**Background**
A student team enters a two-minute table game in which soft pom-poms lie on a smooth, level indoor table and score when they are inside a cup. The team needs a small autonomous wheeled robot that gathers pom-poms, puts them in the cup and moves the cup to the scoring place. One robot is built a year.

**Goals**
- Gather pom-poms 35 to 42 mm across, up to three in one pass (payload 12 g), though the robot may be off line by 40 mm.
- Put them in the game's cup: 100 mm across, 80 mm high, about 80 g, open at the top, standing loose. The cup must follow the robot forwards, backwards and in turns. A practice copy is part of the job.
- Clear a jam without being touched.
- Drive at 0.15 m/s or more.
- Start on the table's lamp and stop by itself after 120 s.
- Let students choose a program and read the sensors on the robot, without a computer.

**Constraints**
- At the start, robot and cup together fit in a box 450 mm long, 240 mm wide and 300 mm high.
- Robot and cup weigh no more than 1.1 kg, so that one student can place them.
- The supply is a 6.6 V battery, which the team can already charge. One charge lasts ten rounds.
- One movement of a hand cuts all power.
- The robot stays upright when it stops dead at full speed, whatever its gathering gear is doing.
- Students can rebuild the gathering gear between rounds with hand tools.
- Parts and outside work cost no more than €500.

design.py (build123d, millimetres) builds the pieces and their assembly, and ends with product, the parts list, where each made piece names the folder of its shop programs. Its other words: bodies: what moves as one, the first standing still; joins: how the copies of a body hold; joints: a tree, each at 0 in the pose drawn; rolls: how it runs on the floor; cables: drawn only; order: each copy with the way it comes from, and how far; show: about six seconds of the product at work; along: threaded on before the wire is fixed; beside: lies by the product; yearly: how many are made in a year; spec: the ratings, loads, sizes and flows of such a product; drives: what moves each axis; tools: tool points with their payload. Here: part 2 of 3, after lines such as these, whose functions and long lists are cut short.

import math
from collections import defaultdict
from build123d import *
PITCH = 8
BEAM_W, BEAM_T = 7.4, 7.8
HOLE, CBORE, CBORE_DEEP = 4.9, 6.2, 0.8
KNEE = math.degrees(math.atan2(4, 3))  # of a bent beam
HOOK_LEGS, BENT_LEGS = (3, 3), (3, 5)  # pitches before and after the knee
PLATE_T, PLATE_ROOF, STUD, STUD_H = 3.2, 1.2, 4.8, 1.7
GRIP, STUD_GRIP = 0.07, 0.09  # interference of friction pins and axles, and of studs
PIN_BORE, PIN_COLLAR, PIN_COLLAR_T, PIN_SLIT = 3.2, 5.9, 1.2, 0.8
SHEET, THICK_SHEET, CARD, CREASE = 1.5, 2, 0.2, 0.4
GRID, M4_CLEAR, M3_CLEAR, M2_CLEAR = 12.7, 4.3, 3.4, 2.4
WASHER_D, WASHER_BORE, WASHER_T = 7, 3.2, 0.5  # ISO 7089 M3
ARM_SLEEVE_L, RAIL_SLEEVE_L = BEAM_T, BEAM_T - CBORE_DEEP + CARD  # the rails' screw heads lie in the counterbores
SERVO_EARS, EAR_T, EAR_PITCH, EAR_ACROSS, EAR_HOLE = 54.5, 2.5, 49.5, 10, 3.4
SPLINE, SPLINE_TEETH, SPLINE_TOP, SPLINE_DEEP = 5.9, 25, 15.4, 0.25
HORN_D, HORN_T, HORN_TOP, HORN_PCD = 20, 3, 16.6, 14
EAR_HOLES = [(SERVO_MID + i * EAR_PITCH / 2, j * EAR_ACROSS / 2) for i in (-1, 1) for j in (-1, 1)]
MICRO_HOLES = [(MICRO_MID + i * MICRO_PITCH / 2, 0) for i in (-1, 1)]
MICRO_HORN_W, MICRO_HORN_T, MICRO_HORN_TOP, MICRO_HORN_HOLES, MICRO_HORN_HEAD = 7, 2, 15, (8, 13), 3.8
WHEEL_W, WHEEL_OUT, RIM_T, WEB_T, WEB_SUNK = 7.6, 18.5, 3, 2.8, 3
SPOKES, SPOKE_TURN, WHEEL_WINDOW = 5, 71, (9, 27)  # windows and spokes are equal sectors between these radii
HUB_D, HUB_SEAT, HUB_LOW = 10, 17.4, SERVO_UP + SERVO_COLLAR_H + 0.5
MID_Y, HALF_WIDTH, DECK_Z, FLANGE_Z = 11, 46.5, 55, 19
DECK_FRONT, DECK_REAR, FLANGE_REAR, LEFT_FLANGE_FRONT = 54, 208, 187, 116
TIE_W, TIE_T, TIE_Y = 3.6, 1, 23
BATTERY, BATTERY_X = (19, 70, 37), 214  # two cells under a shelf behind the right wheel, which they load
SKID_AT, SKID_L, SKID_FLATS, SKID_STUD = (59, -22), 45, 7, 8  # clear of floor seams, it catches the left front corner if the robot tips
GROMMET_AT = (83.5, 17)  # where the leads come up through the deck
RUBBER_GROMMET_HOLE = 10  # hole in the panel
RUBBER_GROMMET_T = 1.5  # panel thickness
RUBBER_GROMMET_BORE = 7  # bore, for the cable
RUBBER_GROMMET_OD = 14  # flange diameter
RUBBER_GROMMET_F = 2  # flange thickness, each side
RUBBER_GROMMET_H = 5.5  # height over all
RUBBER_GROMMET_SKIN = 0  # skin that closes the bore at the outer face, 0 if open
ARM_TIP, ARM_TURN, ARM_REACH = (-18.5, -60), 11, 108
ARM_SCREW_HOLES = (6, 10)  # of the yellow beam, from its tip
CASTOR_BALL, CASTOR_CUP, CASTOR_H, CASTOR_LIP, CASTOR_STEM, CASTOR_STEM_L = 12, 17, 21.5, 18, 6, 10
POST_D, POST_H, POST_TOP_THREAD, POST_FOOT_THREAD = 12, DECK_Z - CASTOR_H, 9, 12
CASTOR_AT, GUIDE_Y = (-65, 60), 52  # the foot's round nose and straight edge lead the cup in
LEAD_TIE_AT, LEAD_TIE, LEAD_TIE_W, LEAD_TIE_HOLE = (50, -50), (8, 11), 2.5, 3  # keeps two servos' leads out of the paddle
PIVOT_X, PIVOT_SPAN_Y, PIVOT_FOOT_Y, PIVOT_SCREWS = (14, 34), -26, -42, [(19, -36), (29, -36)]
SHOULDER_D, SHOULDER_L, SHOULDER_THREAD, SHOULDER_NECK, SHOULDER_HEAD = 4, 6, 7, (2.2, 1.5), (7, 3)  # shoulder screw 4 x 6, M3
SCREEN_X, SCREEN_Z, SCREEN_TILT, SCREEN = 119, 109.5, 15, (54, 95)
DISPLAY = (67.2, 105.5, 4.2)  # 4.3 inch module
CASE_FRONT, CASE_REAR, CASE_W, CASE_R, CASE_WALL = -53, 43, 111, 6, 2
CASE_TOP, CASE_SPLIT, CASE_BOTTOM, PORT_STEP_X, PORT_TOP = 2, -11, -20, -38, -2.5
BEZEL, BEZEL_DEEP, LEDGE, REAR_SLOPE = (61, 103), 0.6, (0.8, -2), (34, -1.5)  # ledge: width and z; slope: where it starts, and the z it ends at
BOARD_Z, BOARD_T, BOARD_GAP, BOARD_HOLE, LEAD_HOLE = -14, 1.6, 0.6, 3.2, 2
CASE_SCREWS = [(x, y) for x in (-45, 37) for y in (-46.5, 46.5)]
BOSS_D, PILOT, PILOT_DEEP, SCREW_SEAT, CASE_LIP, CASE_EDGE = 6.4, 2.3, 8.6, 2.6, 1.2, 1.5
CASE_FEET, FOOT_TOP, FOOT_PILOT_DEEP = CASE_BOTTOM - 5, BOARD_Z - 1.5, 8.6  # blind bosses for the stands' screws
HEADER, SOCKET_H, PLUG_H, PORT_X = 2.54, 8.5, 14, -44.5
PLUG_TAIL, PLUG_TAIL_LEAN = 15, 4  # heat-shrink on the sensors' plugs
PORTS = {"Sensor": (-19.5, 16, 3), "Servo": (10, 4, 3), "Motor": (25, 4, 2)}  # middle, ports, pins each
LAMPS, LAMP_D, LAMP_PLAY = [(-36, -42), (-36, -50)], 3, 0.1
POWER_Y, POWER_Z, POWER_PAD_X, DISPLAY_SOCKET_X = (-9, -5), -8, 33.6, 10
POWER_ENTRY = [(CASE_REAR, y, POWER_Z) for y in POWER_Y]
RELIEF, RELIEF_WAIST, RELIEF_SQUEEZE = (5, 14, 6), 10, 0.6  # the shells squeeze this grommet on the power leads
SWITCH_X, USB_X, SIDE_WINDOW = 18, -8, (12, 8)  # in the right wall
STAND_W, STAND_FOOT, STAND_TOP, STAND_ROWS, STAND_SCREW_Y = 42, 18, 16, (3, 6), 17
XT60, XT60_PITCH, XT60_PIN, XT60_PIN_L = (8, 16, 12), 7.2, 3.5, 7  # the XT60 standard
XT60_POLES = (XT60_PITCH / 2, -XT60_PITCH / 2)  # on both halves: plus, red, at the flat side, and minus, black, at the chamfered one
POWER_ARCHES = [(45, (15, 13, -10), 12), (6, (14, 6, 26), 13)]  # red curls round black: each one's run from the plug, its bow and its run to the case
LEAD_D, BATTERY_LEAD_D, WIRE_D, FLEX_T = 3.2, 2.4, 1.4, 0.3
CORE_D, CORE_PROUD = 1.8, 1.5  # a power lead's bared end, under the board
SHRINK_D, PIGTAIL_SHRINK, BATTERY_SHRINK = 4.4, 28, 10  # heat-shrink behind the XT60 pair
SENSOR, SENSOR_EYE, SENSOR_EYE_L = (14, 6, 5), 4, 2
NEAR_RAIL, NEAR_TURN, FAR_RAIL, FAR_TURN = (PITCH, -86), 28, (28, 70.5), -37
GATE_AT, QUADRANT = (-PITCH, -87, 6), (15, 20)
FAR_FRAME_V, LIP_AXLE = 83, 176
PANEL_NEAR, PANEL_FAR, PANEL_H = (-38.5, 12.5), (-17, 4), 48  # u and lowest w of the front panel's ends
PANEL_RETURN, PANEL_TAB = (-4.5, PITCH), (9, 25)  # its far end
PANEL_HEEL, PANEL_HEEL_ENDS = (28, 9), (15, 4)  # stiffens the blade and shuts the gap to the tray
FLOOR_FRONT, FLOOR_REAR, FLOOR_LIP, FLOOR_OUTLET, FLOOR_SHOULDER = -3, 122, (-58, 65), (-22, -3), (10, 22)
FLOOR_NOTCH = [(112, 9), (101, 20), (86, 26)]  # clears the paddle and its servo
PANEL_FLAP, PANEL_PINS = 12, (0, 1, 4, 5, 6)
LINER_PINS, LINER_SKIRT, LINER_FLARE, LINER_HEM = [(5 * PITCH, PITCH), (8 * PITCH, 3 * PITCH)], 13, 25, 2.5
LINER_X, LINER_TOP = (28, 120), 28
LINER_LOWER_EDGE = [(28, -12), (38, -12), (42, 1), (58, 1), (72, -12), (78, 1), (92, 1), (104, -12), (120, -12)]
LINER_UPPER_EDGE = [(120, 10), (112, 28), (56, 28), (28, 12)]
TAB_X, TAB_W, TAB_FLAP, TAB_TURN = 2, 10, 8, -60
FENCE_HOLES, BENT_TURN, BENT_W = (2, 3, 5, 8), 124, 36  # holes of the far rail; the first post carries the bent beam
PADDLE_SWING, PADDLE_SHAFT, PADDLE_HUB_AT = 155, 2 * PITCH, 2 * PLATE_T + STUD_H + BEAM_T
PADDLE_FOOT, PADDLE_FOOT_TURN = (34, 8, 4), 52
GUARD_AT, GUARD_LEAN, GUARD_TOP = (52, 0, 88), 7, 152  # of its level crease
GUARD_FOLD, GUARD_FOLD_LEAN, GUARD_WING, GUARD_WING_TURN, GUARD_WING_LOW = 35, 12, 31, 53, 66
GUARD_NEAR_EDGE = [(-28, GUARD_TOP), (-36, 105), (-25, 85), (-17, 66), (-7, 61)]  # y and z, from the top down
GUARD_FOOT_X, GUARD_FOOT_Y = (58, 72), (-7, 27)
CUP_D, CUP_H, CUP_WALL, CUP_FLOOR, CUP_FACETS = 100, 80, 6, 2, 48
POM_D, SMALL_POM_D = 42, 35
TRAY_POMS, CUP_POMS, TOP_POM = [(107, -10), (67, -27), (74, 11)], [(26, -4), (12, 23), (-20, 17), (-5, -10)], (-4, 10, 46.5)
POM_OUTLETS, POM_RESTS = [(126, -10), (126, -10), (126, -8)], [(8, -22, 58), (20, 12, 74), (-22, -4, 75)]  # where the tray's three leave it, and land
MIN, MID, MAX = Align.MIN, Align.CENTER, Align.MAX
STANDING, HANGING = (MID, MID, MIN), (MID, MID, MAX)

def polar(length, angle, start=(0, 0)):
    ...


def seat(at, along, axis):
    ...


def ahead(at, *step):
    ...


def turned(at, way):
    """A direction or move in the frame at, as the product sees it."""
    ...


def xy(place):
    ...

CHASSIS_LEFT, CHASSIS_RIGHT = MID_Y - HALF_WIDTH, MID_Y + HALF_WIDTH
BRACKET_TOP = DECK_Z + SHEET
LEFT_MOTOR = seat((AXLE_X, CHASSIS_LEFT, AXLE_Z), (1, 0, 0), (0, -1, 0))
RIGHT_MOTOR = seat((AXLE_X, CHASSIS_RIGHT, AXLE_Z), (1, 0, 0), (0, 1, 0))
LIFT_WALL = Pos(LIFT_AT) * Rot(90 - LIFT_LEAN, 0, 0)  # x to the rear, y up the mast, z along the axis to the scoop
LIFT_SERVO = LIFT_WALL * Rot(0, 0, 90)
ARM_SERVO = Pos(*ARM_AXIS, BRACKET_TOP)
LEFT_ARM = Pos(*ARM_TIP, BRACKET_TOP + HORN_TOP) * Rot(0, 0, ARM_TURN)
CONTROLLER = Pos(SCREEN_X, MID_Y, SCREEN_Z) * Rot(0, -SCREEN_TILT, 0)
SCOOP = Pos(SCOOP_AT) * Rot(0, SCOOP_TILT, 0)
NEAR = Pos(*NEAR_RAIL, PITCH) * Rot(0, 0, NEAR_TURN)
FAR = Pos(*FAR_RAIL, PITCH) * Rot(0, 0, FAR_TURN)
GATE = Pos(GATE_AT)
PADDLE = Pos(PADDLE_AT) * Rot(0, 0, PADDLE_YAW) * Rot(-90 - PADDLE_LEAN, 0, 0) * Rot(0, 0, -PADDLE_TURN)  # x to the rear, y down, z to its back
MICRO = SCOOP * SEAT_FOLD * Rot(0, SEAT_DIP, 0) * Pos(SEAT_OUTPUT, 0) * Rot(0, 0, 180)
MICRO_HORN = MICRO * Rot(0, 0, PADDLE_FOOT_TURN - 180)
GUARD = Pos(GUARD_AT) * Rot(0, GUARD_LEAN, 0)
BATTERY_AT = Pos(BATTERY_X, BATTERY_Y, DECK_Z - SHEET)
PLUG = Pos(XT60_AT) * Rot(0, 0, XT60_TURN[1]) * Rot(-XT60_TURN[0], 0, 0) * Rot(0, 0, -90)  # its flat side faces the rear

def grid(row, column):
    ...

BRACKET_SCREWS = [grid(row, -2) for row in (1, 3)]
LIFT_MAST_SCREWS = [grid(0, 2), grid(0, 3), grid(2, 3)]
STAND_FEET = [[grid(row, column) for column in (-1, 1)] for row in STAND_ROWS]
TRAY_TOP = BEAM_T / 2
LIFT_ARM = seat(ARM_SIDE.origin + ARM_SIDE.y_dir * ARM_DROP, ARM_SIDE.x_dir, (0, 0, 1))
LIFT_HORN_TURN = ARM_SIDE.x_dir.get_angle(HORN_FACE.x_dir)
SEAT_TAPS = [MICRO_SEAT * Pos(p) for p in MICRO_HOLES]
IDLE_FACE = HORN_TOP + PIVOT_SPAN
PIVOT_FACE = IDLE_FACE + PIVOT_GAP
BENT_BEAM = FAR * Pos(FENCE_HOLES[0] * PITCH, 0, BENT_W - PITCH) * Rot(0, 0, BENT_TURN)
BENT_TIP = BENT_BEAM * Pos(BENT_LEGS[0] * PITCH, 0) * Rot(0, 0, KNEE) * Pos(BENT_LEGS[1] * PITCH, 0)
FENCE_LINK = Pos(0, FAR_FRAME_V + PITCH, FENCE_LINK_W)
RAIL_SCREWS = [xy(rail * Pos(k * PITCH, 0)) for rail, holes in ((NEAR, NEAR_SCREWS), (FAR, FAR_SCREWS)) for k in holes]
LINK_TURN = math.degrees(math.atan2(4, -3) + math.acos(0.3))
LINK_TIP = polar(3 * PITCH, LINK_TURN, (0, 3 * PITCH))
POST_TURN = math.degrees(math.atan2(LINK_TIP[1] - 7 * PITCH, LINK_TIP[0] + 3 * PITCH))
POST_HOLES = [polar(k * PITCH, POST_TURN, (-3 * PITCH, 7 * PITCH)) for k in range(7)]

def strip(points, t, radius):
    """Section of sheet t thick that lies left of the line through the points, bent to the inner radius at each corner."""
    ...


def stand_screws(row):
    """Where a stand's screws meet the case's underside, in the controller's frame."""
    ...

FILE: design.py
# ---------------------------------------------------------------- card
def make_tray_floor():
    edge = BEAM_W / 2
    near = [xy(NEAR * Pos(k * PITCH, y)) for k, y in ((1, edge), (1, -edge), (15, -edge))]
    far = [*FLOOR_NOTCH, *[xy(FAR * Pos(k * PITCH, y)) for k, y in ((8, edge), (1, edge), (1, -edge))]]
    near_lip, far_lip = [[(FLOOR_FRONT, v), (u, v)] for u, v in zip(FLOOR_SHOULDER, FLOOR_LIP)]
    with BuildPart() as floor:
        with BuildSketch():
            Polygon(*near_lip, *near, *[(FLOOR_REAR, v) for v in FLOOR_OUTLET], *far, *far_lip[::-1], align=None)
            with Locations(*RAIL_SCREWS):
                Circle(HOLE / 2, mode=Mode.SUBTRACT)
        extrude(amount=CARD)
    return floor.part


def make_front_panel():
    """The scoop's blade. Its two end flaps are trapped by the pins of the gate's posts."""
    (u0, w0), (u1, w1), v0, tab_v = PANEL_NEAR, PANEL_FAR, GATE_AT[1] + 2 * PITCH - CARD / 2, FAR_FRAME_V - BEAM_T / 2
    v1 = tab_v - PANEL_RETURN[1]
    section = strip([(PITCH - 2, tab_v), (PANEL_RETURN[0], tab_v), (u1, v1), (u0, v0), (u0 + PANEL_FLAP, v0)], CARD, CREASE)
    near, far = Vector(u0, v0, w0 - 1), Vector(u1, v1, w1 - 1)
    heel = Plane(origin=near, x_dir=(far - near).cross(Vector(0, 0, 1)), z_dir=near - far)  # x into the scoop, y up the blade
    start, end = PANEL_HEEL_ENDS[0], (far - near).length - PANEL_HEEL_ENDS[1]
    heel_section = strip([(0, 3), (0, 0), (2, 0)], CARD, CREASE)
    with BuildPart() as panel:
        extrude(Pos(0, 0, w1) * section, amount=w0 + PANEL_H - w1, dir=(0, 0, 1))
        with BuildSketch(Plane.YZ):
            stations = (v0 - 1, v0 + 1, v1 - 1, v1 + 1, tab_v - 1, tab_v + 1)
            lower = (w0, w0, w1, w1, PANEL_TAB[0], PANEL_TAB[0])
            upper = (*[w + PANEL_H for w in lower[:4]], PANEL_TAB[1], PANEL_TAB[1])
            Polygon(*zip(stations, lower), *zip(stations[::-1], upper[::-1]), align=None)
        extrude(amount=50, both=True, mode=Mode.INTERSECT)
        extrude(heel.offset(-start) * heel_section, amount=end - start, dir=-heel.z_dir)
        with BuildSketch(Plane(origin=near, x_dir=heel.x_dir, z_dir=heel.y_dir)):
            Polygon((2, start), (PANEL_HEEL[0], start), (PANEL_HEEL[1], end), (2, end), align=None)
        extrude(amount=CARD)
        with BuildSketch(Plane.XZ.offset(-v0)):
            with Locations(*[(GATE_AT[0] + POST_HOLES[k][0], GATE_AT[2] + POST_HOLES[k][1]) for k in PANEL_PINS]):
                Circle(CBORE / 2)
        extrude(amount=1, both=True, mode=Mode.SUBTRACT)
        with BuildSketch(Plane.XZ.offset(-tab_v)):
            with Locations((0, 2 * PITCH)):
                Circle(CBORE / 2)
        extrude(amount=0.5, both=True, mode=Mode.SUBTRACT)
    return panel.part


def make_side_liner():
    """Hangs outside the near side beams; x runs along the rail."""
    face = -PITCH - BEAM_T / 2
    section = strip([polar(LINER_SKIRT, -90 - LINER_FLARE, (face, LINER_HEM)), (face, LINER_HEM), (face, LINER_TOP)], CARD, CREASE)
    with BuildPart() as liner:
        extrude(Plane.YZ.offset(LINER_X[0]) * section, amount=LINER_X[1] - LINER_X[0], dir=(1, 0, 0))
        with BuildSketch(Plane.XZ):
            Polygon(*LINER_LOWER_EDGE, *LINER_UPPER_EDGE, align=None)
            with Locations(*LINER_PINS):
                Circle(CBORE / 2, mode=Mode.SUBTRACT)
        extrude(amount=30, mode=Mode.INTERSECT)
    return liner.part


def make_corner_tab():
    """Laps over the near rail's front end."""
    top, side = BEAM_T / 2, BEAM_W / 2
    section = strip([(-side, top), (side + CREASE, top), polar(TAB_FLAP, TAB_TURN, (side + CREASE, top))], CARD, CREASE)
    with BuildPart() as tab:
        extrude(Plane.YZ.offset(TAB_X) * section, amount=TAB_W, dir=(1, 0, 0))
    return tab.part


def make_guard():
    """Stops pom-poms that overshoot: it stands at the cup's rim, and its wing wraps round it. Its foot is taped to the deck."""
    fold, hem = GUARD * Pos(0, GUARD_FOLD, 0) * Rot(-GUARD_FOLD_LEAN, 0, 0), GUARD_AT[2] + 1
    face, joint = [ahead(GUARD, -CARD, 0, z) for z in (0, 2)]
    wall = strip([(0, -GUARD_TOP), (0, 0), polar(GUARD_WING, 90 + GUARD_WING_TURN)], CARD, CREASE)
    skirt = strip([(joint.X, joint.Z), (face.X, face.Z), *[(x, DECK_Z) for x in GUARD_FOOT_X]], CARD, CREASE)
    near, slit = GUARD_NEAR_EDGE[1][0] - 1, GUARD_FOLD - 2
    with BuildPart() as guard:
        extrude(fold * wall, amount=GUARD_TOP / 2, both=True)
        with BuildSketch(Plane.YZ):
            Polygon((near, hem), (slit, hem), (slit - 5, GUARD_WING_LOW), (3 * GUARD_FOLD, GUARD_WING_LOW), (3 * GUARD_FOLD, GUARD_TOP), (near, GUARD_TOP), align=None)
        extrude(amount=GUARD_FOOT_X[1], mode=Mode.INTERSECT)
        extrude(Plane.XZ.offset(-near) * skirt, amount=slit - 2 - near, dir=(0, 1, 0))
        with BuildSketch(Plane.YZ.offset(GUARD_AT[0])):
            Polygon((slit - 2, hem - 5), (GUARD_FOOT_Y[1], GUARD_WING_LOW), (GUARD_FOOT_Y[1], 0), (slit, 0), align=None)
        extrude(amount=GUARD_FOOT_X[1], mode=Mode.SUBTRACT)
        with BuildSketch(Plane.YZ):
            Polygon(*GUARD_NEAR_EDGE, (GUARD_FOOT_Y[0], 0), (near - 1, 0), (near - 1, GUARD_TOP), align=None)
        extrude(amount=GUARD_FOOT_X[1] + 1, mode=Mode.SUBTRACT)
    return guard.part


# ---------------------------------------------------------------- controller
def case_outline(inset=0):
    with BuildSketch() as outline:
        with Locations(((CASE_FRONT + CASE_REAR) / 2, 0)):
            RectangleRounded(CASE_REAR - CASE_FRONT - 2 * inset, CASE_W - 2 * inset, CASE_R - inset)
    return outline.sketch


def port_pins(name):
    """The pins of a port strip, port by port, from its middle."""
    _, ports, pins = PORTS[name]
    return [[((i - (pins - 1) / 2) * HEADER, (k - (ports - 1) / 2) * HEADER) for i in range(pins)] for k in range(ports)]


def make_upper_shell():
    outside, cap, inside, lip = case_outline(), case_outline(LEDGE[0]), case_outline(CASE_WALL), case_outline(CASE_WALL / 2 - 0.1)
    board_top = BOARD_Z + BOARD_T
    with BuildPart() as shell:
        extrude(Pos(0, 0, CASE_SPLIT) * outside, amount=LEDGE[1] - CASE_SPLIT)
        extrude(Pos(0, 0, LEDGE[1]) * cap, amount=CASE_TOP - LEDGE[1])
        fillet(shell.edges().group_by(Axis.Z)[-1], CASE_EDGE)
        with BuildSketch(Plane.XZ):  # the step that the ports lie in, and the slope behind the screen
            Polygon((CASE_FRONT - 1, PORT_TOP - 1), (CASE_FRONT + 2, PORT_TOP), (PORT_STEP_X - 2, PORT_TOP), (PORT_STEP_X, CASE_TOP), (CASE_FRONT - 1, CASE_TOP), align=None)
            Polygon((REAR_SLOPE[0], CASE_TOP), (CASE_REAR, REAR_SLOPE[1]), (CASE_REAR, CASE_TOP), align=None)
        extrude(amount=CASE_W, both=True, mode=Mode.SUBTRACT)
        with BuildSketch(Plane.XY.offset(CASE_SPLIT)):
            add(inside)
        extrude(amount=PORT_TOP - CASE_WALL - CASE_SPLIT, mode=Mode.SUBTRACT)
        with Locations((0, 0, 0)):  # seat of the display
            Box(DISPLAY[0] + 0.5, DISPLAY[1] + 0.5, -CASE_SPLIT, align=HANGING, mode=Mode.SUBTRACT)
        with BuildSketch():
            Rectangle(*SCREEN)
        extrude(amount=CASE_TOP, taper=-40, mode=Mode.SUBTRACT)
        with BuildSketch(Plane.XY.offset(CASE_TOP)):
            RectangleRounded(*BEZEL, 1)
        extrude(amount=-BEZEL_DEEP, mode=Mode.SUBTRACT)
        extrude(Pos(0, 0, CASE_SPLIT) * lip, amount=CASE_LIP + 0.2, mode=Mode.SUBTRACT)  # rebate for the lower shell's lip
        with BuildSketch(Plane.XY.offset(board_top)):
            with Locations(*CASE_SCREWS):
                Circle(BOSS_D / 2 - 0.2)
        extrude(amount=PORT_TOP - CASE_WALL - board_top)
        with Locations(*[(*p, board_top) for p in CASE_SCREWS]):
            Cylinder(PILOT / 2, PILOT_DEEP, align=STANDING, mode=Mode.SUBTRACT)
        with BuildSketch(Plane.XY.offset(PORT_TOP)):
            for y, ports, pins in PORTS.values():
                with Locations((PORT_X, y)):
                    Rectangle(pins * HEADER + 0.8, ports * HEADER + 0.8)
        extrude(amount=-CASE_WALL, mode=Mode.SUBTRACT)
        with Locations(*[(*p, CASE_TOP) for p in LAMPS]):
            Hole((LAMP_D + LAMP_PLAY) / 2, 8)
        with BuildSketch(Plane.YZ.offset(CASE_REAR)):  # slot for the power lead
            with Locations((sum(POWER_Y) / 2, CASE_SPLIT)):
                Rectangle(RELIEF_WAIST, RELIEF[2] - RELIEF_SQUEEZE, align=(MID, MIN))
        extrude(amount=-CASE_WALL - 0.5, mode=Mode.SUBTRACT)
        with BuildSketch(Plane.XZ.offset(-CASE_W / 2)):  # power switch and USB socket
            with Locations((SWITCH_X, CASE_SPLIT), (USB_X, CASE_SPLIT)):
                RectangleRounded(*SIDE_WINDOW, 1)
        extrude(amount=CASE_WALL + 0.5, mode=Mode.SUBTRACT)
    return shell.part


def make_lower_shell():
    outside, inside, lip = case_outline(), case_outline(CASE_WALL), case_outline(CASE_WALL / 2 + 0.1)
    feet = [p for row in STAND_ROWS for p in stand_screws(row)]
    floor = CASE_BOTTOM + CASE_WALL
    with BuildPart() as shell:
        extrude(Pos(0, 0, CASE_BOTTOM) * outside, amount=CASE_SPLIT - CASE_BOTTOM)
        fillet(shell.edges().group_by(Axis.Z)[0], 2)
        chamfer(shell.edges().group_by(Axis.Z)[-1], 0.4)
        extrude(Pos(0, 0, CASE_SPLIT) * lip, amount=CASE_LIP)
        extrude(Pos(0, 0, floor) * inside, amount=-CASE_BOTTOM, mode=Mode.SUBTRACT)
        with Locations(*[(*p, floor) for p in CASE_SCREWS]):
            Cylinder(BOSS_D / 2 + 1.2, BOARD_Z - floor - 1.5, align=STANDING)
            Cylinder(BOSS_D / 2, BOARD_Z - floor, align=STANDING)
        with Locations(*[Pos(*p, CASE_BOTTOM) * Rot(180, 0, 0) for p in CASE_SCREWS]):
            CounterBoreHole(M3_CLEAR / 2, 3, SCREW_SEAT)
        with Locations(*[(*p, CASE_FEET) for p in feet]):
            Cylinder(BOSS_D / 2 + 0.3, FOOT_TOP - CASE_FEET, align=STANDING)
            Cylinder(PILOT / 2, FOOT_PILOT_DEEP, align=STANDING, mode=Mode.SUBTRACT)
        with BuildSketch(Plane.XZ.offset(-CASE_W / 2)):
            with Locations((SWITCH_X, CASE_SPLIT), (USB_X, CASE_SPLIT)):
                RectangleRounded(*SIDE_WINDOW, 1)
        extrude(amount=CASE_WALL + 0.5, mode=Mode.SUBTRACT)
        with BuildSketch(Plane.YZ.offset(CASE_REAR)):
            with Locations((sum(POWER_Y) / 2, CASE_SPLIT)):
                Rectangle(RELIEF_WAIST, CASE_LIP, align=(MID, MIN))
        extrude(amount=-CASE_WALL - 0.5, mode=Mode.SUBTRACT)
    return shell.part


def make_board():
    outline = case_outline(CASE_WALL + BOARD_GAP)
    with BuildPart() as board:
        extrude(outline, amount=BOARD_T)
        with Locations(*[(*p, BOARD_T) for p in CASE_SCREWS]):
            Hole(BOARD_HOLE / 2)
        with Locations(*[(POWER_PAD_X, y, BOARD_T) for y in POWER_Y]):
            Hole(LEAD_HOLE / 2)
    return board.part


def make_display():
    with BuildPart() as display:
        Box(*DISPLAY, align=HANGING)
    return display.part


def port_strip(name):
    """Sockets on the standard 2.54 mm pitch."""
    _, ports, pins = PORTS[name]
    with BuildPart() as sockets:
        Box(pins * HEADER, ports * HEADER, SOCKET_H, align=STANDING)
        with Locations(*[(*p, SOCKET_H) for port in port_pins(name) for p in port]):
            Box(0.6, 0.6, 6.5, align=HANGING, mode=Mode.SUBTRACT)
    return sockets.part


def lead_plug(pins):
    with BuildPart() as plug:
        Box(pins * HEADER, HEADER - 0.1, PLUG_H, align=STANDING)
        with GridLocations(HEADER, 0, pins, 1):
            Box(0.64, 0.64, 6, align=HANGING)
    return plug.part


def make_sensor_plug():
    body = lead_plug(3)
    with BuildPart() as plug:
        with BuildSketch(Plane.XY.offset(PLUG_H)):
            Rectangle(3 * HEADER, HEADER - 0.1)
        with BuildSketch(Plane.XY.offset(PLUG_H + PLUG_TAIL)):
            with Locations((PLUG_TAIL_LEAN, 0)):
                Rectangle(3 * WIRE_D + 0.6, WIRE_D + 0.6)
        loft()
        add(body)
    return plug.part


def make_light_pipe():
    with BuildPart() as pipe:
        Cylinder(LAMP_D / 2, 12, align=HANGING)
        Cylinder(LAMP_D / 2 + 0.3, 0.5, align=STANDING)
        fillet(pipe.edges().group_by(Axis.Z)[-1], 0.3)
    return pipe.part


def make_battery():
    with BuildPart() as battery:
        Box(*BATTERY, align=HANGING)
        fillet(battery.edges().filter_by(Axis.Y), 5)
    return battery.part


def make_cable_tie():
    """Round the battery and its shelf."""
    side, top, bottom = BATTERY[0] / 2 + TIE_T, SHEET + TIE_T, -BATTERY[2] - TIE_T
    with BuildPart() as tie:
        with BuildSketch(Plane.XZ) as loop:
            Polygon((-side, top), (-side, bottom), (side, bottom), (side, top), align=None)
            fillet(loop.vertices().group_by(Axis.Y)[0], 5 + TIE_T)
            offset(amount=-TIE_T, mode=Mode.SUBTRACT)
        extrude(amount=TIE_W / 2, both=True)
        with Locations((0, 0, bottom)):
            Box(5, TIE_W + 2, 4, align=HANGING)
    return tie.part


def make_lead_tie():
    """Through two holes of the lift mast and round the servos' leads behind it."""
    span, deep = LEAD_TIE
    with BuildPart() as tie:
        with BuildSketch(Plane.YZ) as loop:
            with Locations((0, TIE_T)):
                Rectangle(span + TIE_T, deep + TIE_T, align=(MID, MAX))
            fillet(loop.vertices().group_by(Axis.Y)[0], 3)
            offset(amount=-TIE_T, mode=Mode.SUBTRACT)
        extrude(amount=LEAD_TIE_W / 2, both=True)
        with Locations((0, 0, TIE_T)):
            Box(LEAD_TIE_W + 2, 4, 3, align=STANDING)
    return tie.part


def make_rubber_grommet_grommet():
    with BuildPart() as grommet:
        with Locations((0, 0, RUBBER_GROMMET_F / 2), (0, 0, -RUBBER_GROMMET_T - RUBBER_GROMMET_F / 2)):
            Cylinder(RUBBER_GROMMET_OD / 2, RUBBER_GROMMET_F)
        fillet(grommet.edges(), 0.4 * RUBBER_GROMMET_F)
        with Locations((0, 0, -RUBBER_GROMMET_T / 2)):
            Cylinder(RUBBER_GROMMET_HOLE / 2, RUBBER_GROMMET_T)  # the groove that the panel sits in
        with Locations((0, 0, RUBBER_GROMMET_F - RUBBER_GROMMET_SKIN)):
            Cylinder(RUBBER_GROMMET_BORE / 2, RUBBER_GROMMET_H - RUBBER_GROMMET_SKIN, align=(Align.CENTER, Align.CENTER, Align.MAX), mode=Mode.SUBTRACT)
        rims = grommet.edges().filter_by(GeomType.CIRCLE).filter_by(lambda e: abs(e.radius - RUBBER_GROMMET_BORE / 2) < 0.01).sort_by(Axis.Z)
        fillet(rims[:1] if RUBBER_GROMMET_SKIN else rims, 0.2 * RUBBER_GROMMET_F)
    return grommet.part


def xt60(male):
    """One half of the XT60 pair, from the mating face along z."""
    with BuildPart() as half:
        Box(*XT60, align=STANDING)
        chamfer(half.edges().filter_by(Axis.Z).group_by(Axis.Y)[0], 2)
        with GridLocations(0, XT60_PITCH, 1, 2):
            if male:
                Cylinder((XT60_PIN + GRIP) / 2, XT60_PIN_L, align=HANGING)
            else:
                Cylinder(XT60_PIN / 2, XT60_PIN_L + 0.5, align=STANDING, mode=Mode.SUBTRACT)
    return half.part


def power_way(pole):
    """From the plug's back, through the case's rear wall and down to the board."""
    start, entry = PLUG * Pos(0, XT60_POLES[pole], XT60[2]), CONTROLLER * Pos(POWER_ENTRY[pole])
    inward, drop = CASE_REAR - POWER_PAD_X, POWER_Z - BOARD_Z - BOARD_T
    run_out, bow, run_in = POWER_ARCHES[pole]
    with BuildLine() as way:
        Bezier(start.position, ahead(start, 0, 0, run_out), ahead(entry, *bow), ahead(entry, run_in, 0, 0), ahead(entry, 3, 0, 0))
        Line(ahead(entry, 3, 0, 0), ahead(entry, drop - inward, 0, 0))
        TangentArc(ahead(entry, drop - inward, 0, 0), ahead(entry, -inward, 0, -drop), tangent=turned(entry, (-1, 0, 0)))
    return start, way


def power_lead(pole):
    """A stiff 14 AWG lead, its bared end soldered through the board."""
    start, way = power_way(pole)
    with BuildPart() as lead:
        with BuildSketch(Plane(start)):
            Circle(LEAD_D / 2)
        sweep(path=way.wire())
        with Locations(CONTROLLER * Pos(POWER_PAD_X, POWER_Y[pole], BOARD_Z - CORE_PROUD)):
            Cylinder(CORE_D / 2, CORE_PROUD + BOARD_T + 0.2, align=STANDING)
    return lead.part


def power_shrink(pole):
    """Heat-shrink over a power lead's solder cup."""
    start, way = power_way(pole)
    arch = way.edges().sort_by(SortBy.LENGTH)[-1]
    with BuildPart() as shrink:
        with BuildSketch(Plane(start)):
            Circle(SHRINK_D / 2)
            Circle(LEAD_D / 2 + 0.02, mode=Mode.SUBTRACT)
        sweep(path=arch.trim(0, PIGTAIL_SHRINK / arch.length))
    return shrink.part


def make_lead_relief():
    """Grips both power leads in the case's rear wall."""
    with BuildPart() as relief:
        Box(*RELIEF)
        with GridLocations(0, RELIEF[1], 1, 2):
            Box(CASE_WALL, RELIEF[1] - RELIEF_WAIST, RELIEF[2], mode=Mode.SUBTRACT)
        with BuildSketch(Plane.YZ):
            with GridLocations(POWER_Y[1] - POWER_Y[0], 0, 2, 1):
                Circle(LEAD_D / 2)
        extrude(amount=RELIEF[0], both=True, mode=Mode.SUBTRACT)
    return relief.part


def make_sensor():
    with BuildPart() as sensor:
        Box(*SENSOR, align=HANGING)
        with Locations(Pos(SENSOR[0] / 2, 0, -SENSOR[2] / 2) * Rot(0, 90, 0)):
            Cylinder(SENSOR_EYE / 2, SENSOR_EYE_L, align=STANDING)
    return sensor.part


def make_cup():
    with BuildPart() as cup:
        with BuildSketch():
            RegularPolygon(CUP_D / 2, CUP_FACETS)
        extrude(amount=CUP_H)
        with Locations((0, 0, CUP_H)):
            Hole(CUP_D / 2 - CUP_WALL, CUP_H - CUP_FLOOR)
    return cup.part


# ---------------------------------------------------------------- where each copy goes, what grips it, and in which order
places, joins = defaultdict(list), []


def way_of(at, axis):
    return [round(c, 5) for c in turned(at, axis)]


class Group:
    """Copies that are put together, one step after the other."""

    def __init__(self, name, frame=Location()):
        self.name, self.frame, self.steps, self.copies = name, frame, [], []

    def copy(self, piece, at):
        places[piece].append(self.frame * at)
        self.copies.append(f"{piece}-{len(places[piece])}")
        return self.copies[-1]

    def put(self, piece, at, side=0, *grips, join="press", travel=20):
        """The copy comes from its own +z or -z side, or from a direction in its own frame."""
        name = self.copy(piece, at)
        way = (0, 0, side) if isinstance(side, int) else side
        self.steps.append({"put": [name], "from": way_of(self.frame * at, way), "travel": travel} if side else {"put": [name]})
        joins.extend([name, other, join] for other in grips)
        return name

    def unit(self, pieces, at, side=1, travel=45):
        names = [self.copy(piece, at * offset) for piece, offset in pieces]
        self.steps.append({"put": names, "from": way_of(self.frame * at, (0, 0, side)), "travel": travel})
        return names

    def take(self, group, *moves):
        """Fits a group that was built aside; the moves lead from its place outward."""
        self.steps += [{"group": group.name, "steps": group.steps}, {"put": [f"@{group.name}"], "path": [list(m) for m in moves]}]

    def bolt(self, kind, d, length, at, grip):
        """A screw whose head bears at this place, and its lock nut behind the grip."""
        self.put(f"{kind} M{d}x{length}", at, 1, travel=length + 2)
        self.put(f"Lock nut M{d}", at * Pos(0, 0, -grip) * FLIP, 1, travel=length - grip + 1)


FLIP, HERE = Rot(180, 0, 0), Location()
ALONG_V = seat((0, 0, 0), (0, 0, 1), (0, 1, 0))  # of a beam that stands along w with its holes along v
ALONG_U = seat((0, 0, 0), (0, 0, 1), (1, 0, 0))


def hole(k, z=0):
    return Pos(k * PITCH, 0, z)


# Base: motors, servos, castor, battery
base, turning = Group("base"), {}
MOTOR_PARTS, SERVO_PARTS = ("Motor case", "Motor output"), ("Servo case", "Servo output", "Servo horn")


def fit_servo(name, at, sheet, parts, turn=0):
    """Through its window, tail first, and bolted by its ears."""
    clock = Rot(0, 0, turn)
    turning[name] = (at * clock, base.unit([(piece, clock if k else HERE) for k, piece in enumerate(parts)], at))
    for p in reversed(EAR_HOLES):
        base.bolt("Screw", 3, 10, at * Pos(*p, EAR_T), EAR_T + sheet)


chassis = base.put("Chassis", HERE)
fit_servo("right wheel", RIGHT_MOTOR, SHEET, MOTOR_PARTS)
fit_servo("left wheel", LEFT_MOTOR, SHEET, MOTOR_PARTS, SPOKE_TURN)
base.put("Rubber grommet", Pos(*GROMMET_AT, DECK_Z), 1, chassis, join="snap")
base.put("Arm bracket", HERE, 1, travel=40)
for p in BRACKET_SCREWS:
    base.bolt("Screw", 4, 10, Pos(*p, BRACKET_TOP), 2 * SHEET)
skid_at = Pos(*SKID_AT, DECK_Z - SHEET)
base.put("Skid", skid_at, -1, travel=10)
base.put("Lock nut M4", Pos(*SKID_AT, BRACKET_TOP), 1, travel=7)
base.put("Skid glide", skid_at * Pos(0, 0, -SKID_L) * FLIP, 1, travel=8)
mast = Group("lift mast")
lift_mast = mast.put("Lift mast", HERE)
for p in LIFT_MAST_SCREWS:
    mast.put("Clinch nut M4", Pos(*p, DECK_Z + THICK_SHEET), 1, lift_mast, travel=5)
base.take(mast, (0, 0, 40))
for p in LIFT_MAST_SCREWS:
    base.put("Screw M4x6", Pos(*p, DECK_Z - SHEET) * FLIP, 1, travel=8)

castor_at = Pos(*CASTOR_AT, CASTOR_H)
castor = Group("castor")
castor.put("Castor post", castor_at)
_, castor_ball = castor.unit([("Castor cup", HERE), ("Castor ball", Pos(0, 0, CASTOR_BALL / 2 - CASTOR_H))], castor_at, -1, 15)
base.take(castor, (0, 0, -20))
base.put("Screw M4x10", castor_at * Pos(0, 0, POST_H + THICK_SHEET), 1, travel=12)

fit_servo("lift", LIFT_SERVO, THICK_SHEET, SERVO_PARTS, -LIFT_HORN_TURN)
fit_servo("cup arm", ARM_SERVO, SHEET, SERVO_PARTS, 90 + ARM_TURN)

wheels = {}

for name in ("left wheel", "right wheel"):
    at, (_, output) = turning[name]
    wheel = Group(name)
    rim = wheel.put("Wheel", at)
    wheel.put("Tyre", at * Pos(0, 0, WHEEL_OUT - WHEEL_W / 2), 1, rim)
    joins.append([rim, output, "press"])
    base.take(wheel, turned(at, (0, 0, 20)))
    wheels[name] = [rim, wheel.copies[1], output, base.put("Screw M3x6", at * Pos(0, 0, HUB_SEAT), 1)]

# Cup arm: two hook beams under a yellow beam, on a strap on the servo's horn
arm = Group("cup arm", LEFT_ARM)
left_beam = Pos(0, 0, THICK_SHEET + BEAM_T / 2)
arm_beam = arm.put("Yellow beam 11", left_beam)
pins = [arm.put("Black long pin", left_beam * hole(k, -PITCH / 2), -1, arm_beam) for k in range(3)]
upper_hook = left_beam * Pos(0, 0, -PITCH) * Rot(0, 0, -KNEE) * hole(-HOOK_LEGS[0])  # its knee lies under the arm's last hole
hook = arm.put("White hook beam", upper_hook, -1, *pins)
pins += [arm.put("Grey pin", upper_hook * hole(1, -PITCH / 2), -1, hook), arm.put("Red axle", upper_hook * Pos(0, 0, -PITCH - BEAM_T / 2), -1, hook)]
arm.put("White hook beam", upper_hook * Pos(0, 0, -PITCH), -1, *pins)
arm.put("Arm strap", HERE, -1)
for k in ARM_SCREW_HOLES:
    arm.put("Arm sleeve", left_beam * hole(k, -BEAM_T / 2), 1, travel=10)
    arm.put("Washer M3", left_beam * hole(k, BEAM_T / 2), 1, travel=5)
    arm.bolt("Button screw", 3, 16, left_beam * hole(k, BEAM_T / 2 + WASHER_T), WASHER_T + ARM_SLEEVE_L + THICK_SHEET)
base.take(arm, (0, 0, 40))
horn_screws = {"cup arm": [base.put("Screw M3x5", turning["cup arm"][0] * Pos(0, k * HORN_PCD / 2, HORN_TOP + THICK_SHEET), 1) for k in (-1, 1)]}

base.put("Guard", HERE, 1, chassis, join="glue", travel=40)  # double-sided tape, as on the display, the sensors and the corner tab

# Controller on its two stands
box = Group("controller", CONTROLLER)
lid = Group("lid", CONTROLLER)
upper_shell = lid.put("Upper shell", HERE)
lid.put("Display", HERE, -1, upper_shell, join="glue")
for p in LAMPS:
    lid.put("Light pipe", Pos(*p, CASE_TOP), 1, upper_shell, join="glue")
board_top = BOARD_Z + BOARD_T
board = box.put("Board", Pos(0, 0, BOARD_Z))
sockets = {name: box.put(f"{name} ports", Pos(PORT_X, y, board_top), 1, board, join="solder") for name, (y, _, _) in PORTS.items()}
pigtail = [("Power plug", CONTROLLER.inverse() * PLUG), ("Lead relief", Pos(CASE_REAR - CASE_WALL / 2, sum(POWER_Y) / 2, POWER_Z))]
power_plug, _, *leads = box.unit([*pigtail, *[(f"{colour} {part}", CONTROLLER.inverse()) for part in ("lead", "lead sleeve") for colour in ("Red", "Black")]], HERE)
joins += [[lead, board, "solder"] for lead in leads[:2]]
box.put("Lower shell", HERE, -1)
box.take(lid, turned(CONTROLLER, (0, 0, 40)))
for p in CASE_SCREWS:
    box.put("Tapping screw 2.9x13", Pos(*p, CASE_BOTTOM + SCREW_SEAT) * FLIP, 1)
for piece, row in zip(("Front stand", "Rear stand"), STAND_ROWS):
    foot = Group(piece.lower())
    sheet = foot.put(piece, HERE)
    for column in (-1, 1):
        foot.put("Clinch nut M4", Pos(*grid(row, column), DECK_Z + SHEET), 1, sheet, travel=5)
    box.take(foot, turned(CONTROLLER, (0, 0, -20)))
    for p in stand_screws(row):
        box.put("Tapping screw 2.9x9.5", Pos(*p, CASE_FEET - SHEET) * FLIP, 1, travel=11)
base.take(box, (0, 0, 60))
for p in STAND_FEET[0] + STAND_FEET[1]:
    base.put("Screw M4x6", Pos(*p, DECK_Z - SHEET) * FLIP, 1, travel=8)
battery = base.put("Battery", BATTERY_AT, -1, travel=40)
for k in (-1, 1):
    tie = base.copy("Cable tie", BATTERY_AT * Pos(0, k * TIE_Y, 0))
    base.steps.append({"put": [tie], "in_place": "tied"})
    joins += [[tie, battery, "tie"], [tie, chassis, "tie"]]
SENSOR_AT = Pos(DECK_REAR - 9, CHASSIS_LEFT + 6.5, DECK_Z - SHEET)
base.put("Light sensor", SENSOR_AT, -1, chassis, join="glue")
BATTERY_PLUG = PLUG * Rot(0, 180, 0)
battery_plug, *_ = base.unit([("Battery plug", HERE), *[(f"{colour} plug sleeve", Pos(0, y, XT60[2])) for colour, y in zip(("Red", "Black"), XT60_POLES)]], BATTERY_PLUG, travel=20)
joins.append([battery_plug, power_plug, "press"])  # every plug is held by its sprung contacts and pulls out by hand: a press fit

LINE_SENSOR_AT = seat((LEFT_FLANGE_FRONT + 5, CHASSIS_LEFT + SHEET, FLANGE_Z + 1), (0, 0, -1), (0, -1, 0))
base.put("Line sensor", LINE_SENSOR_AT, -1, chassis, join="glue")
PLUGS = {"light": ("Sensor", 2), "line": ("Sensor", 4), "cup arm": ("Servo", 0), "paddle": ("Servo", 1), "lift": ("Servo", 2), "left wheel": ("Motor", 0), "right wheel": ("Motor", 3)}
plug_at = {}
for name, (port, k) in PLUGS.items():
    plug_at[name] = CONTROLLER * Pos(PORT_X, PORTS[port][0] + port_pins(port)[k][0][1], board_top + SOCKET_H)
    base.put({"Motor": "Motor plug", "Servo": "Three-pin plug", "Sensor": "Sensor plug"}[port], plug_at[name], 1, sockets[port])

cup = base.put("Cup", HERE, 1, travel=100)
cup_poms = [base.put("Small pom-pom", Pos(*at, CUP_FLOOR + SMALL_POM_D / 2), 1, cup, join="rests", travel=80) for at in CUP_POMS]
base.put("Small pom-pom", Pos(TOP_POM), 1, *cup_poms[1:], join="rests", travel=60)

# Scoop: tray and rails
scoop = Group("scoop", SCOOP)
scoop.put("Lift arm", LIFT_ARM)
tray_floor = scoop.put("Tray floor", Pos(0, 0, TRAY_TOP), 1)
near_rail, far_rail = scoop.put("Yellow beam 13", NEAR, 1), scoop.put("Yellow beam 9", FAR, 1)
for p in RAIL_SCREWS:
    scoop.put("Rail sleeve", Pos(*p, TRAY_TOP), 1, travel=10)
    scoop.bolt("Button screw", 3, 16, Pos(*p, TRAY_TOP + RAIL_SLEEVE_L), RAIL_SLEEVE_L + THICK_SHEET)
scoop.put("Corner tab", NEAR, 1, near_rail, join="glue")

# Fence posts of the far rail
for k in FENCE_HOLES:
    at = FAR * hole(k) * Rot(0, 0, BENT_TURN if k == FENCE_HOLES[0] else 0)
    foot = scoop.put("Grey stop pin", at * Pos(0, 0, 1.5 * PITCH), 1, far_rail)
    stem = scoop.put("Grey axle", at * Pos(0, 0, 1.5 * PITCH + 0.1), 1, foot)
    if k == FENCE_HOLES[0]:
        bent_stem = stem
    else:
        scoop.put("Grey stop pin", at * Pos(0, 0, 4.5 * PITCH) * FLIP, -1, stem)

# Near side wall: two beams on blocks and posts, with the card liner outside
wall = Group("side wall", SCOOP * NEAR * Rot(90, 0, 0))  # x along the rail, y up, z outward
low_beam = wall.put("Yellow beam 15", Pos(-PITCH, PITCH, PITCH))
rail_pins, post_pins = [], []
for k in (3, 9):
    pin_k = wall.put("Black pin", Pos(k * PITCH, PITCH, PITCH / 2), -1, low_beam)
    rail_block = wall.put("Rail block", Pos(k * PITCH, PITCH, 0) * Rot(-90, 0, 0), (0, 1, 0), pin_k)
    rail_pins += [wall.put("Black pin", Pos((k + j) * PITCH, PITCH / 2, 0) * Rot(90, 0, 0), 1, rail_block) for j in (-1, 1)]
liner_pins = [wall.put("Long axle pin", Pos(*LINER_PINS[0], 1.5 * PITCH), 1, low_beam)]
for k, pin_k in ((5, liner_pins[0]), (12, wall.put("Black pin", Pos(12 * PITCH, PITCH, PITCH / 2), -1, low_beam))):
    post = wall.put("Grey beam 3", Pos(k * PITCH, PITCH, 0) * Rot(0, 0, 90), -1, pin_k)
    post_pins.append(wall.put("Black pin", Pos(k * PITCH, 3 * PITCH, PITCH / 2), 1, post))
top_beam = wall.put("Yellow beam 15", Pos(0, 3 * PITCH, PITCH), 1, *post_pins)
liner_pins.append(wall.put("Blue axle pin", Pos(*LINER_PINS[1], 1.5 * PITCH), 1, top_beam))
wall.put("Side liner", Rot(-90, 0, 0), (0, -1, 0))
wall.put("Bush", Pos(*LINER_PINS[0], 2 * PITCH), 1, liner_pins[0])
wall.put("Half bush", Pos(*LINER_PINS[1], 1.5 * PITCH + 2.1), 1, liner_pins[1])
joins += [[pin_k, near_rail, "press"] for pin_k in rail_pins]
scoop.take(wall, turned(SCOOP, (0, 0, 40)))


# Gate, near frame: three layers of beams, from the outside in
def on_gate(u, w, layer, turn=90):
    """At (u, w) of the gate with z along v, so many layers in, and x turned from u toward w."""
    return GATE * seat((u, layer * PITCH, w), (math.cos(math.radians(turn)), 0, math.sin(math.radians(turn))), (0, 1, 0))


gate = Group("gate", SCOOP)
outer = gate.put("Black beam 9", on_gate(0, 0, 0.5))
top_pin, grey_pin = gate.put("Black pin", on_gate(0, 8 * PITCH, 1), 1, outer), gate.put("Grey pin", on_gate(0, 2 * PITCH, 1), 1, outer)
through = {k: gate.put("Black long pin" if k == 1 else "Black pin", on_gate(0, k * PITCH, 1) * FLIP, -1, outer) for k in (1, 3, 7)}
upper_link = gate.put("Grey L beam", on_gate(-3 * PITCH, 7 * PITCH, 1.5, 0) * FLIP, -1, top_pin, through[7])
lower_link = gate.put("White hook beam", on_gate(*LINK_TIP, 1.5, LINK_TURN - 180) * FLIP, -1, through[3])
short = gate.put("Grey beam 4", on_gate(0, -PITCH, 1.5), 1, grey_pin, through[1])
blue_pin = gate.put("Blue pin", on_gate(0, -PITCH, 2), 1, short)
quadrant = gate.put("Quadrant", on_gate(0, -PITCH, 2.5, 0) * FLIP, -1, blue_pin, through[1])
for u, w, layer, holder in ((0, 4 * PITCH, 0, outer), (-PITCH, -PITCH, 2, quadrant)):
    stub = gate.put("Grey axle pin", on_gate(u, w, layer) * FLIP, 1, holder)
    gate.put("Bush", on_gate(u, w, layer - 0.5), -1, stub)

# Front post with the panel
front = Group("front post", SCOOP)
front_post = front.put("White beam 7", on_gate(*POST_HOLES[0], 2.5, POST_TURN))
front.put("Front panel", HERE, (-1, 0, 0))
turns = {0: 0, 5: LINK_TURN}
stubs = {k: front.put("Blue axle pin" if k in (0, 4, 5) else "Grey axle pin", on_gate(*POST_HOLES[k], 2, turns.get(k, 0)) * FLIP, 1, front_post) for k in PANEL_PINS}
front.put("Half bush", on_gate(*POST_HOLES[1], 2, 0) * Pos(0, 0, -2.1), -1, stubs[1])
for k in (4, 6):
    front.put("Bush", on_gate(*POST_HOLES[k], 1.5, 0), -1, stubs[k])
joins += [[stubs[0], upper_link, "press"], [stubs[5], lower_link, "press"]]
gate.take(front, turned(SCOOP, (0, 10, 0)), turned(SCOOP, (-40, 0, 0)))

# Lip axle with the two blocks that pin it under the rails
lip = gate.put("Lip axle", Pos(0, FAR_FRAME_V + PITCH / 2 - LIP_AXLE, 0) * ALONG_V, 1, quadrant, travel=30)
lip_blocks = [gate.put("Grey cross block", Pos(0, NEAR_RAIL[1], 0), (0, -1, 0), lip), gate.put("Lip link", Pos(0, FAR_RAIL[1], 0), (0, 1, 0), lip, travel=25)]
lip_pins = [gate.put("Black pin", Pos(*p, PITCH / 2), 1, holder) for p, holder in zip((NEAR_RAIL, FAR_RAIL), lip_blocks)]
joins += [[lip_pins[0], near_rail, "press"], [lip_pins[1], far_rail, "press"]]

# Gate, far frame: a keyed post on the lip axle, and beside it a white post on three cross blocks
keyed_post = gate.put("Keyed beam", Pos(0, FAR_FRAME_V, 0) * ALONG_V, 1, lip)
stub = gate.put("Grey axle pin", Pos(0, FAR_FRAME_V - PITCH / 2, 2 * PITCH) * ALONG_V * FLIP, 1, keyed_post, travel=10)
gate.put("Half bush", Pos(0, FAR_FRAME_V - PITCH / 2 - 2.1, 2 * PITCH) * ALONG_V, -1, stub, travel=10)
far_v, far_pins = FAR_FRAME_V + PITCH, []
for w, colour in ((1, "Grey"), (3, "Grey"), (6, "White")):
    stub = gate.put("Grey axle pin", Pos(0, far_v - PITCH / 2, w * PITCH) * ALONG_V, 1, keyed_post)
    far_block = gate.put(f"{colour} cross block", seat((0, far_v, w * PITCH), (0, 0, -1), (1, 0, 0)), (0, 1, 0), stub)
    far_pins.append(gate.put("Grey stop pin", Pos(-PITCH / 2, far_v, (w - 1) * PITCH) * ALONG_U * FLIP, 1, far_block))
tall_post = gate.put("White beam 9", Pos(PITCH, far_v, 0) * ALONG_U, 1, *far_pins)
blue_long = gate.put("Blue long pin", Pos(-PITCH / 2, far_v, 8 * PITCH) * ALONG_U * FLIP, 1, tall_post)
nose_beam = gate.put("Black beam 3", Pos(-PITCH, far_v, 6 * PITCH) * ALONG_U, -1, blue_long)
gate.put("Tan stud pin", Pos(-PITCH - BEAM_T / 2 + CBORE_DEEP - PIN_COLLAR_T / 2, far_v, 6 * PITCH) * ALONG_U * FLIP, 1, nose_beam)
stub = gate.put("Grey axle pin", Pos(1.5 * PITCH, far_v, 3 * PITCH) * ALONG_U, 1, tall_post)
gate.put("Bush", Pos(2 * PITCH, far_v, 3 * PITCH) * ALONG_U, 1, stub)
stub = gate.put("Black pin", FENCE_LINK * Pos(PITCH / 2, 0) * ALONG_U, -1, tall_post)
fence_link = gate.put("Fence link", FENCE_LINK, (-1, 0, 0), stub)
bent_pin = gate.put("Grey axle pin", BENT_TIP * Pos(0, 0, -PITCH / 2), 1, fence_link)
scoop.take(gate, turned(SCOOP, (0, 0, -9)), turned(SCOOP, (-60, 0, 0)))
scoop.put("White bent beam", BENT_BEAM, 1, bent_stem, bent_pin)

base.take(scoop, turned(LIFT_SERVO, (0, 0, 3)), (-90, 0, 90))
horn_screws["lift"] = [base.put("Screw M3x5", turning["lift"][0] * Pos(0, k * HORN_PCD / 2, HORN_TOP + THICK_SHEET), 1) for k in (-1, 1)]

# Second bearing: a shoulder screw in the lift arm's idle lug runs in the bracket's bush
pivot = Group("pivot", LIFT_WALL)
pivot_bracket = pivot.put("Pivot bracket", HERE)
pivot.put("Pivot bush", Pos(0, 0, PIVOT_FACE) * FLIP, 1, pivot_bracket, travel=5)
base.take(pivot, turned(LIFT_WALL, (0, 0, 14)), (-130, 0, 0))
for p in PIVOT_SCREWS:
    base.bolt("Screw", 3, 10, LIFT_WALL * Pos(*p, THICK_SHEET), 2 * THICK_SHEET)
idle_lug = LIFT_WALL * Pos(0, 0, IDLE_FACE)
journal = [
    base.put("Washer M3", idle_lug, (1, 0, 0)),
    base.put("Shoulder screw", idle_lug * Pos(0, 0, WASHER_T), 1, travel=16),
    base.put("Lock nut M3", idle_lug * Pos(0, 0, -THICK_SHEET) * FLIP, 1, travel=6),
]

# Paddle: two layers of plates on two axles, which a cranked hub carries on the micro servo's horn
micro_case, *micro_output = [base.copy(*part) for part in (("Micro servo case", MICRO), ("Micro servo output", MICRO_HORN), ("Micro servo horn", MICRO_HORN))]
base.steps.append({"put": [micro_case, *micro_output], "path": [list(turned(MICRO, move)) for move in ((0, 0, 9), (0, -5, 0), (0, 0, 25))]})
micro_screws = [base.put("Screw M2x5", MICRO * Pos(*p, EAR_T), 1, travel=8) for p in MICRO_HOLES]
hub = base.put("Paddle hub", PADDLE, tuple(turned(PADDLE.inverse() * MICRO, (0, 0, 1))), travel=10)
hub_screws = [base.put("Screw M2x6", MICRO_HORN * Pos(x, 0, MICRO_HORN_TOP + PADDLE_FOOT[2]), 1, travel=8) for x in MICRO_HORN_HOLES]
paddle = Group("paddle", PADDLE)
QUARTER = Rot(0, 0, 90)
top_plate = paddle.put("Black plate", Pos(0, -2 * PITCH, PLATE_T))
uprights = [paddle.put("Black plate", Pos(k * 2 * PITCH, 0) * QUARTER, -1, top_plate) for k in (-1, 1)]
bottom_plate = paddle.put("Black plate", Pos(0, 2 * PITCH, PLATE_T), 1, *uprights)
paddle.put("Yellow plate", Pos(4 * PITCH, 0) * QUARTER, -1, top_plate, bottom_plate)
for k in (-1, 1):
    paddle.put("Yellow plate", Pos(0, k * 4 * PITCH, PLATE_T), 1, *uprights)
    shaft = paddle.put("Stop axle", Pos(0, k * PADDLE_SHAFT, PLATE_T), -1, travel=28)
    paddle.put("Bush", Pos(0, k * PADDLE_SHAFT, PADDLE_HUB_AT - BEAM_T / 2), 1, shaft)
    joins.append([shaft, hub, "press"])
base.take(paddle, turned(PADDLE, (0, 0, -14)), (0, 0, 90))
tie = base.copy("Lead tie", LIFT_WALL * Pos(LEAD_TIE_AT))
base.steps.append({"put": [tie], "in_place": "tied"})
joins.append([tie, lift_mast, "tie"])

# The pom-poms lie loose in the tray. One after the other rolls over its edge into the cup, along one arc
tray_poms, pom_joints, drops = [], [], []
for k, (at, outlet, rest) in enumerate(zip(TRAY_POMS, POM_OUTLETS, POM_RESTS), 1):
    name, (start, edge) = f"pom-pom {k}", [SCOOP * Pos(*p, TRAY_TOP + CARD + POM_D / 2) for p in (at, outlet)]
    arc = ThreePointArc(start.position, edge.position, rest).edge()
    fall = math.degrees(arc.length / arc.radius)
    tray_poms.append(base.put("Pom-pom", start, 1, travel=60))
    pom_joints.append({
        "name": name, "type": "turn-slide", "on": "base", "moves": name, "loose": True, "at": list(arc.arc_center), "axis": way_of(SCOOP, (0, 0, 1)),
        "about": list((arc @ 0 - arc.arc_center).cross(arc % 0).normalized()), "range": {"slide": [0, 60], "turn": [0, fall]}, "after": dict(drops),
    })
    drops.append((f"{name}.turn", fall))


def made(folder, material, finish, **more):
    return {"folder": folder, "material": material, "finish": finish, **more}


def bought(name, material, finish, grams, **more):
    return {"bought": name, "material": material, "finish": finish, "grams": grams, **more}


def technic(name, finish, grams):
    return bought(f"Technic {name}", "ABS", finish, grams)


def tapped(d, pitch, start, end, male=False):
    return {"male": male, "d": d, "pitch": pitch, "from": list(start), "to": list(end)}


YELLOW, WHITE, BLACK, GREY, DARK = "#e2b200 plastic", "#f0eee4 plastic", "#17171a plastic", "#9b9f9f plastic", "#4b4f55 plastic"
BLUE, RED, TAN, PAPER, ALLOY = "#1f5fb8 plastic", "#b81f2a plastic", "#b79a66 plastic", "#e4e8ec paper", "aluminium 5052-H32"
MOTOR = "gearmotor in a standard servo case, 6 V, 275:1, 53 rpm, 0.4 N m, 1 A"
SERVO = "hobby servo standard 40 g, 5 V, 275:1, 0.54 N m, 1 A, with disc horn"
MICRO_SERVO = "micro servo 9 g, 5 V, 21-tooth spline, 0.08 N m, 0.6 A, with aluminium arm horn"
CASTOR = "ball castor with stem 12, M6 x 10, nylon ball in an aluminium cup, 5 kg"
PIGTAIL = "XT60 plug with two sleeved 14 AWG leads and a strain-relief grommet, 30 A"
BATTERY_SOCKET = "XT60 socket with heat-shrink sleeves, 30 A"
SCREWS = [(2, 5), (2, 6), (3, 6), (3, 10), (4, 6), (4, 10)]  # where no lock nut holds a machine screw or the castor's stem, it has a nylon locking patch

pieces = {
    "Chassis": made("chassis", ALLOY, "#b9bcbb paint"),
    "Arm bracket": made("arm_bracket", ALLOY, "#c9cac3 paint"),
    "Arm strap": made("arm_strap", ALLOY, "#c9cac3 paint"),
    "Lift mast": made("lift_mast", ALLOY, "#c9cac3 paint"),
    "Front stand": made("front_stand", ALLOY, "#c9cac3 paint"),
    "Rear stand": made("rear_stand", ALLOY, "#c9cac3 paint"),
    "Lift arm": made("lift_arm", ALLOY, "#c9cac3 paint", threads=[tapped(2, 0.4, at.position, ahead(at, 0, 0, -THICK_SHEET)) for at in SEAT_TAPS]),
    "Pivot bracket": made("pivot_bracket", ALLOY, "#c9cac3 paint"),
    "Arm sleeve": made("arm_sleeve", "brass C360", "brass"),
    "Rail sleeve": made("rail_sleeve", "brass C360", "brass"),
    "Castor post": made("castor_post", "aluminium 6061-T6", "aluminium", threads=[
        tapped(CASTOR_STEM, 1, (0, 0, 0), (0, 0, POST_FOOT_THREAD)),
        tapped(4, 0.7, (0, 0, POST_H), (0, 0, POST_H - POST_TOP_THREAD)),
    ]),
    "Wheel": made("wheel", "ABS", BLACK),
    "Tyre": made("tyre", "rubber", "black rubber"),
    "Upper shell": made("upper_shell", "PA12", "#2a2724 plastic"),
    "Lower shell": made("lower_shell", "PA12", "#2a2724 plastic"),
    "Board": made("board", "FR4", "green"),
    "Keyed beam": made("keyed_beam", "ABS", BLACK),
    "Lip link": made("lip_link", "ABS", GREY),
    "Fence link": made("fence_link", "ABS", WHITE),
    "Rail block": made("rail_block", "ABS", GREY),
    "Quadrant": made("quadrant", "ABS", DARK),
    "Paddle hub": made("paddle_hub", "ABS", DARK),
    "Tray floor": made("tray_floor", "card", PAPER),
    "Front panel": made("front_panel", "card", PAPER),
    "Side liner": made("side_liner", "card", PAPER),
    "Corner tab": made("corner_tab", "card", PAPER),
    "Guard": made("guard", "card", PAPER),
    "Cup": made("cup", "PLA", "#62676d plastic"),
    **{f"{name} beam {holes}": technic(f"beam {holes}L", finish, round(0.26 * holes, 1)) for name, finish, sizes in (
        ("Black", BLACK, (3, 9)), ("Grey", GREY, (3,)), ("White", WHITE, (7, 9)), ("Yellow", YELLOW, (9, 11, 13, 15))) for holes in sizes},
    "Grey beam 4": technic("beam 5L, cut to 4L", GREY, 1),
    "Grey L beam": technic("L beam 2 x 4", GREY, 1.4),
    "White hook beam": technic("bent beam 4 x 4", WHITE, 2),
    "White bent beam": technic("bent beam 4 x 6", WHITE, 2.6),
    **{f"{name} cross block": technic("cross block 2L", finish, 0.4) for name, finish in (("Grey", GREY), ("White", WHITE))},
    "Black plate": technic("plate 2 x 8 with holes", BLACK, 2.1),
    "Yellow plate": technic("plate 2 x 4 with holes", YELLOW, 1.1),
    "Pom-pom": bought("craft pom-pom 42 mm", "felt", "#0b45a8 felt", 1.5, prop=True),
    "Small pom-pom": bought("craft pom-pom 35 mm", "felt", "#0b45a8 felt", 1.2, prop=True),
    "Motor case": bought(MOTOR, "PA6", BLACK, 38),
    "Motor output": bought(MOTOR, "brass", "brass", 1.2, threads=[tapped(3, 0.5, (0, 0, SPLINE_TOP), (0, 0, SPLINE_TOP - 5.5))]),
    "Servo case": bought(SERVO, "PA6", BLACK, 39),
    "Servo output": bought(SERVO, "brass", "brass", 1.2),
    "Servo horn": bought(SERVO, "aluminium", "blackened steel", 3, threads=[tapped(3, 0.5, (0, k * HORN_PCD / 2, HORN_TOP), (0, k * HORN_PCD / 2, HORN_TOP - HORN_T)) for k in (-1, 1)]),
    "Micro servo case": bought(MICRO_SERVO, "PA6", DARK, 8.3),
    "Micro servo output": bought(MICRO_SERVO, "brass", "brass", 0.7),
    "Micro servo horn": bought(MICRO_SERVO, "aluminium", "blackened steel", 0.9, threads=[tapped(2, 0.4, (x, 0, MICRO_HORN_TOP), (x, 0, MICRO_HORN_TOP - MICRO_HORN_T)) for x in MICRO_HORN_HOLES]),
    "Shoulder screw": bought("shoulder screw 4 x 6, M3, 12.9", "alloy steel 12.9", "blackened steel", 1.7, threads=[tapped(3, 0.5, (0, 0, -SHOULDER_NECK[1]), (0, 0, -SHOULDER_THREAD), male=True)]),
    "Pivot bush": bought("flanged plain bush 4 x 5.5 x 4, flange 9.5, plastic", "filled pa6 with solid lubricant", DARK, 0.12),
    "Skid": bought(f"male-female hexagon standoff M4 x {SKID_L} + {SKID_STUD}, {SKID_FLATS} across flats, nylon", "PA6", BLACK, 2.4, threads=[
        tapped(4, 0.7, (0, 0, 0), (0, 0, SKID_STUD), male=True),
        tapped(4, 0.7, (0, 0, -SKID_L), (0, 0, SKID_STUD - SKID_L)),
    ]),
    "Skid glide": bought("nylon pan head screw M4 x 6", "PA6", "white nylon", 0.2, threads=[tapped(4, 0.7, (0, 0, 0), (0, 0, -6), male=True)]),
    "Castor cup": bought(CASTOR, "aluminium", "aluminium", 10, threads=[tapped(6, 1, (0, 0, 0), (0, 0, CASTOR_STEM_L), male=True)]),
    "Castor ball": bought(CASTOR, "PA6", "white nylon", 1),
    "Display": bought("4.3 inch TFT touch display module, SPI, 3.3 V 0.5 W", "glass", "#d9f2ff plastic", 52),
    "Light pipe": bought("light pipe 3 x 12 with head", "acrylic", WHITE, 0.1),
    "Sensor ports": bought("pin socket 3x16, 2.54 mm pitch", "PBT-GF30", BLACK, 3),
    "Servo ports": bought("pin socket 3x4, 2.54 mm pitch", "PBT-GF30", BLACK, 0.8),
    "Motor ports": bought("pin socket 2x4, 2.54 mm pitch", "PBT-GF30", BLACK, 0.5),
    "Three-pin plug": bought("crimp plug 1x3, 2.54 mm pitch, 3 A", "PA6", BLACK, 0.4),
    "Sensor plug": bought("crimp plug 1x3, 2.54 mm pitch, 3 A, with heat-shrink tail", "PA6", BLACK, 0.6),
    "Motor plug": bought("crimp plug 1x2, 2.54 mm pitch, 3 A", "PA6", BLACK, 0.3),
    "Battery": bought("LiFePO4 battery pack 2S, 6.6 V 2 Ah, with protection board and thermistor", "PVC", BLACK, 105),
    "Battery plug": bought(BATTERY_SOCKET, "PA6", "#dd9a16 plastic", 3.5),
    **{f"{name} plug sleeve": bought(BATTERY_SOCKET, "PVC", finish, 0.1) for name, finish in (("Red", RED), ("Black", BLACK))},
    "Power plug": bought(PIGTAIL, "PA6", "#dd9a16 plastic", 3.5),
    "Lead relief": bought(PIGTAIL, "rubber", "black rubber", 0.3),
    "Red lead": bought(PIGTAIL, "copper", RED, 1.5),
    "Black lead": bought(PIGTAIL, "copper", BLACK, 1.5),
    **{f"{name} lead sleeve": bought(PIGTAIL, "PVC", BLACK, 0.2) for name in ("Red", "Black")},
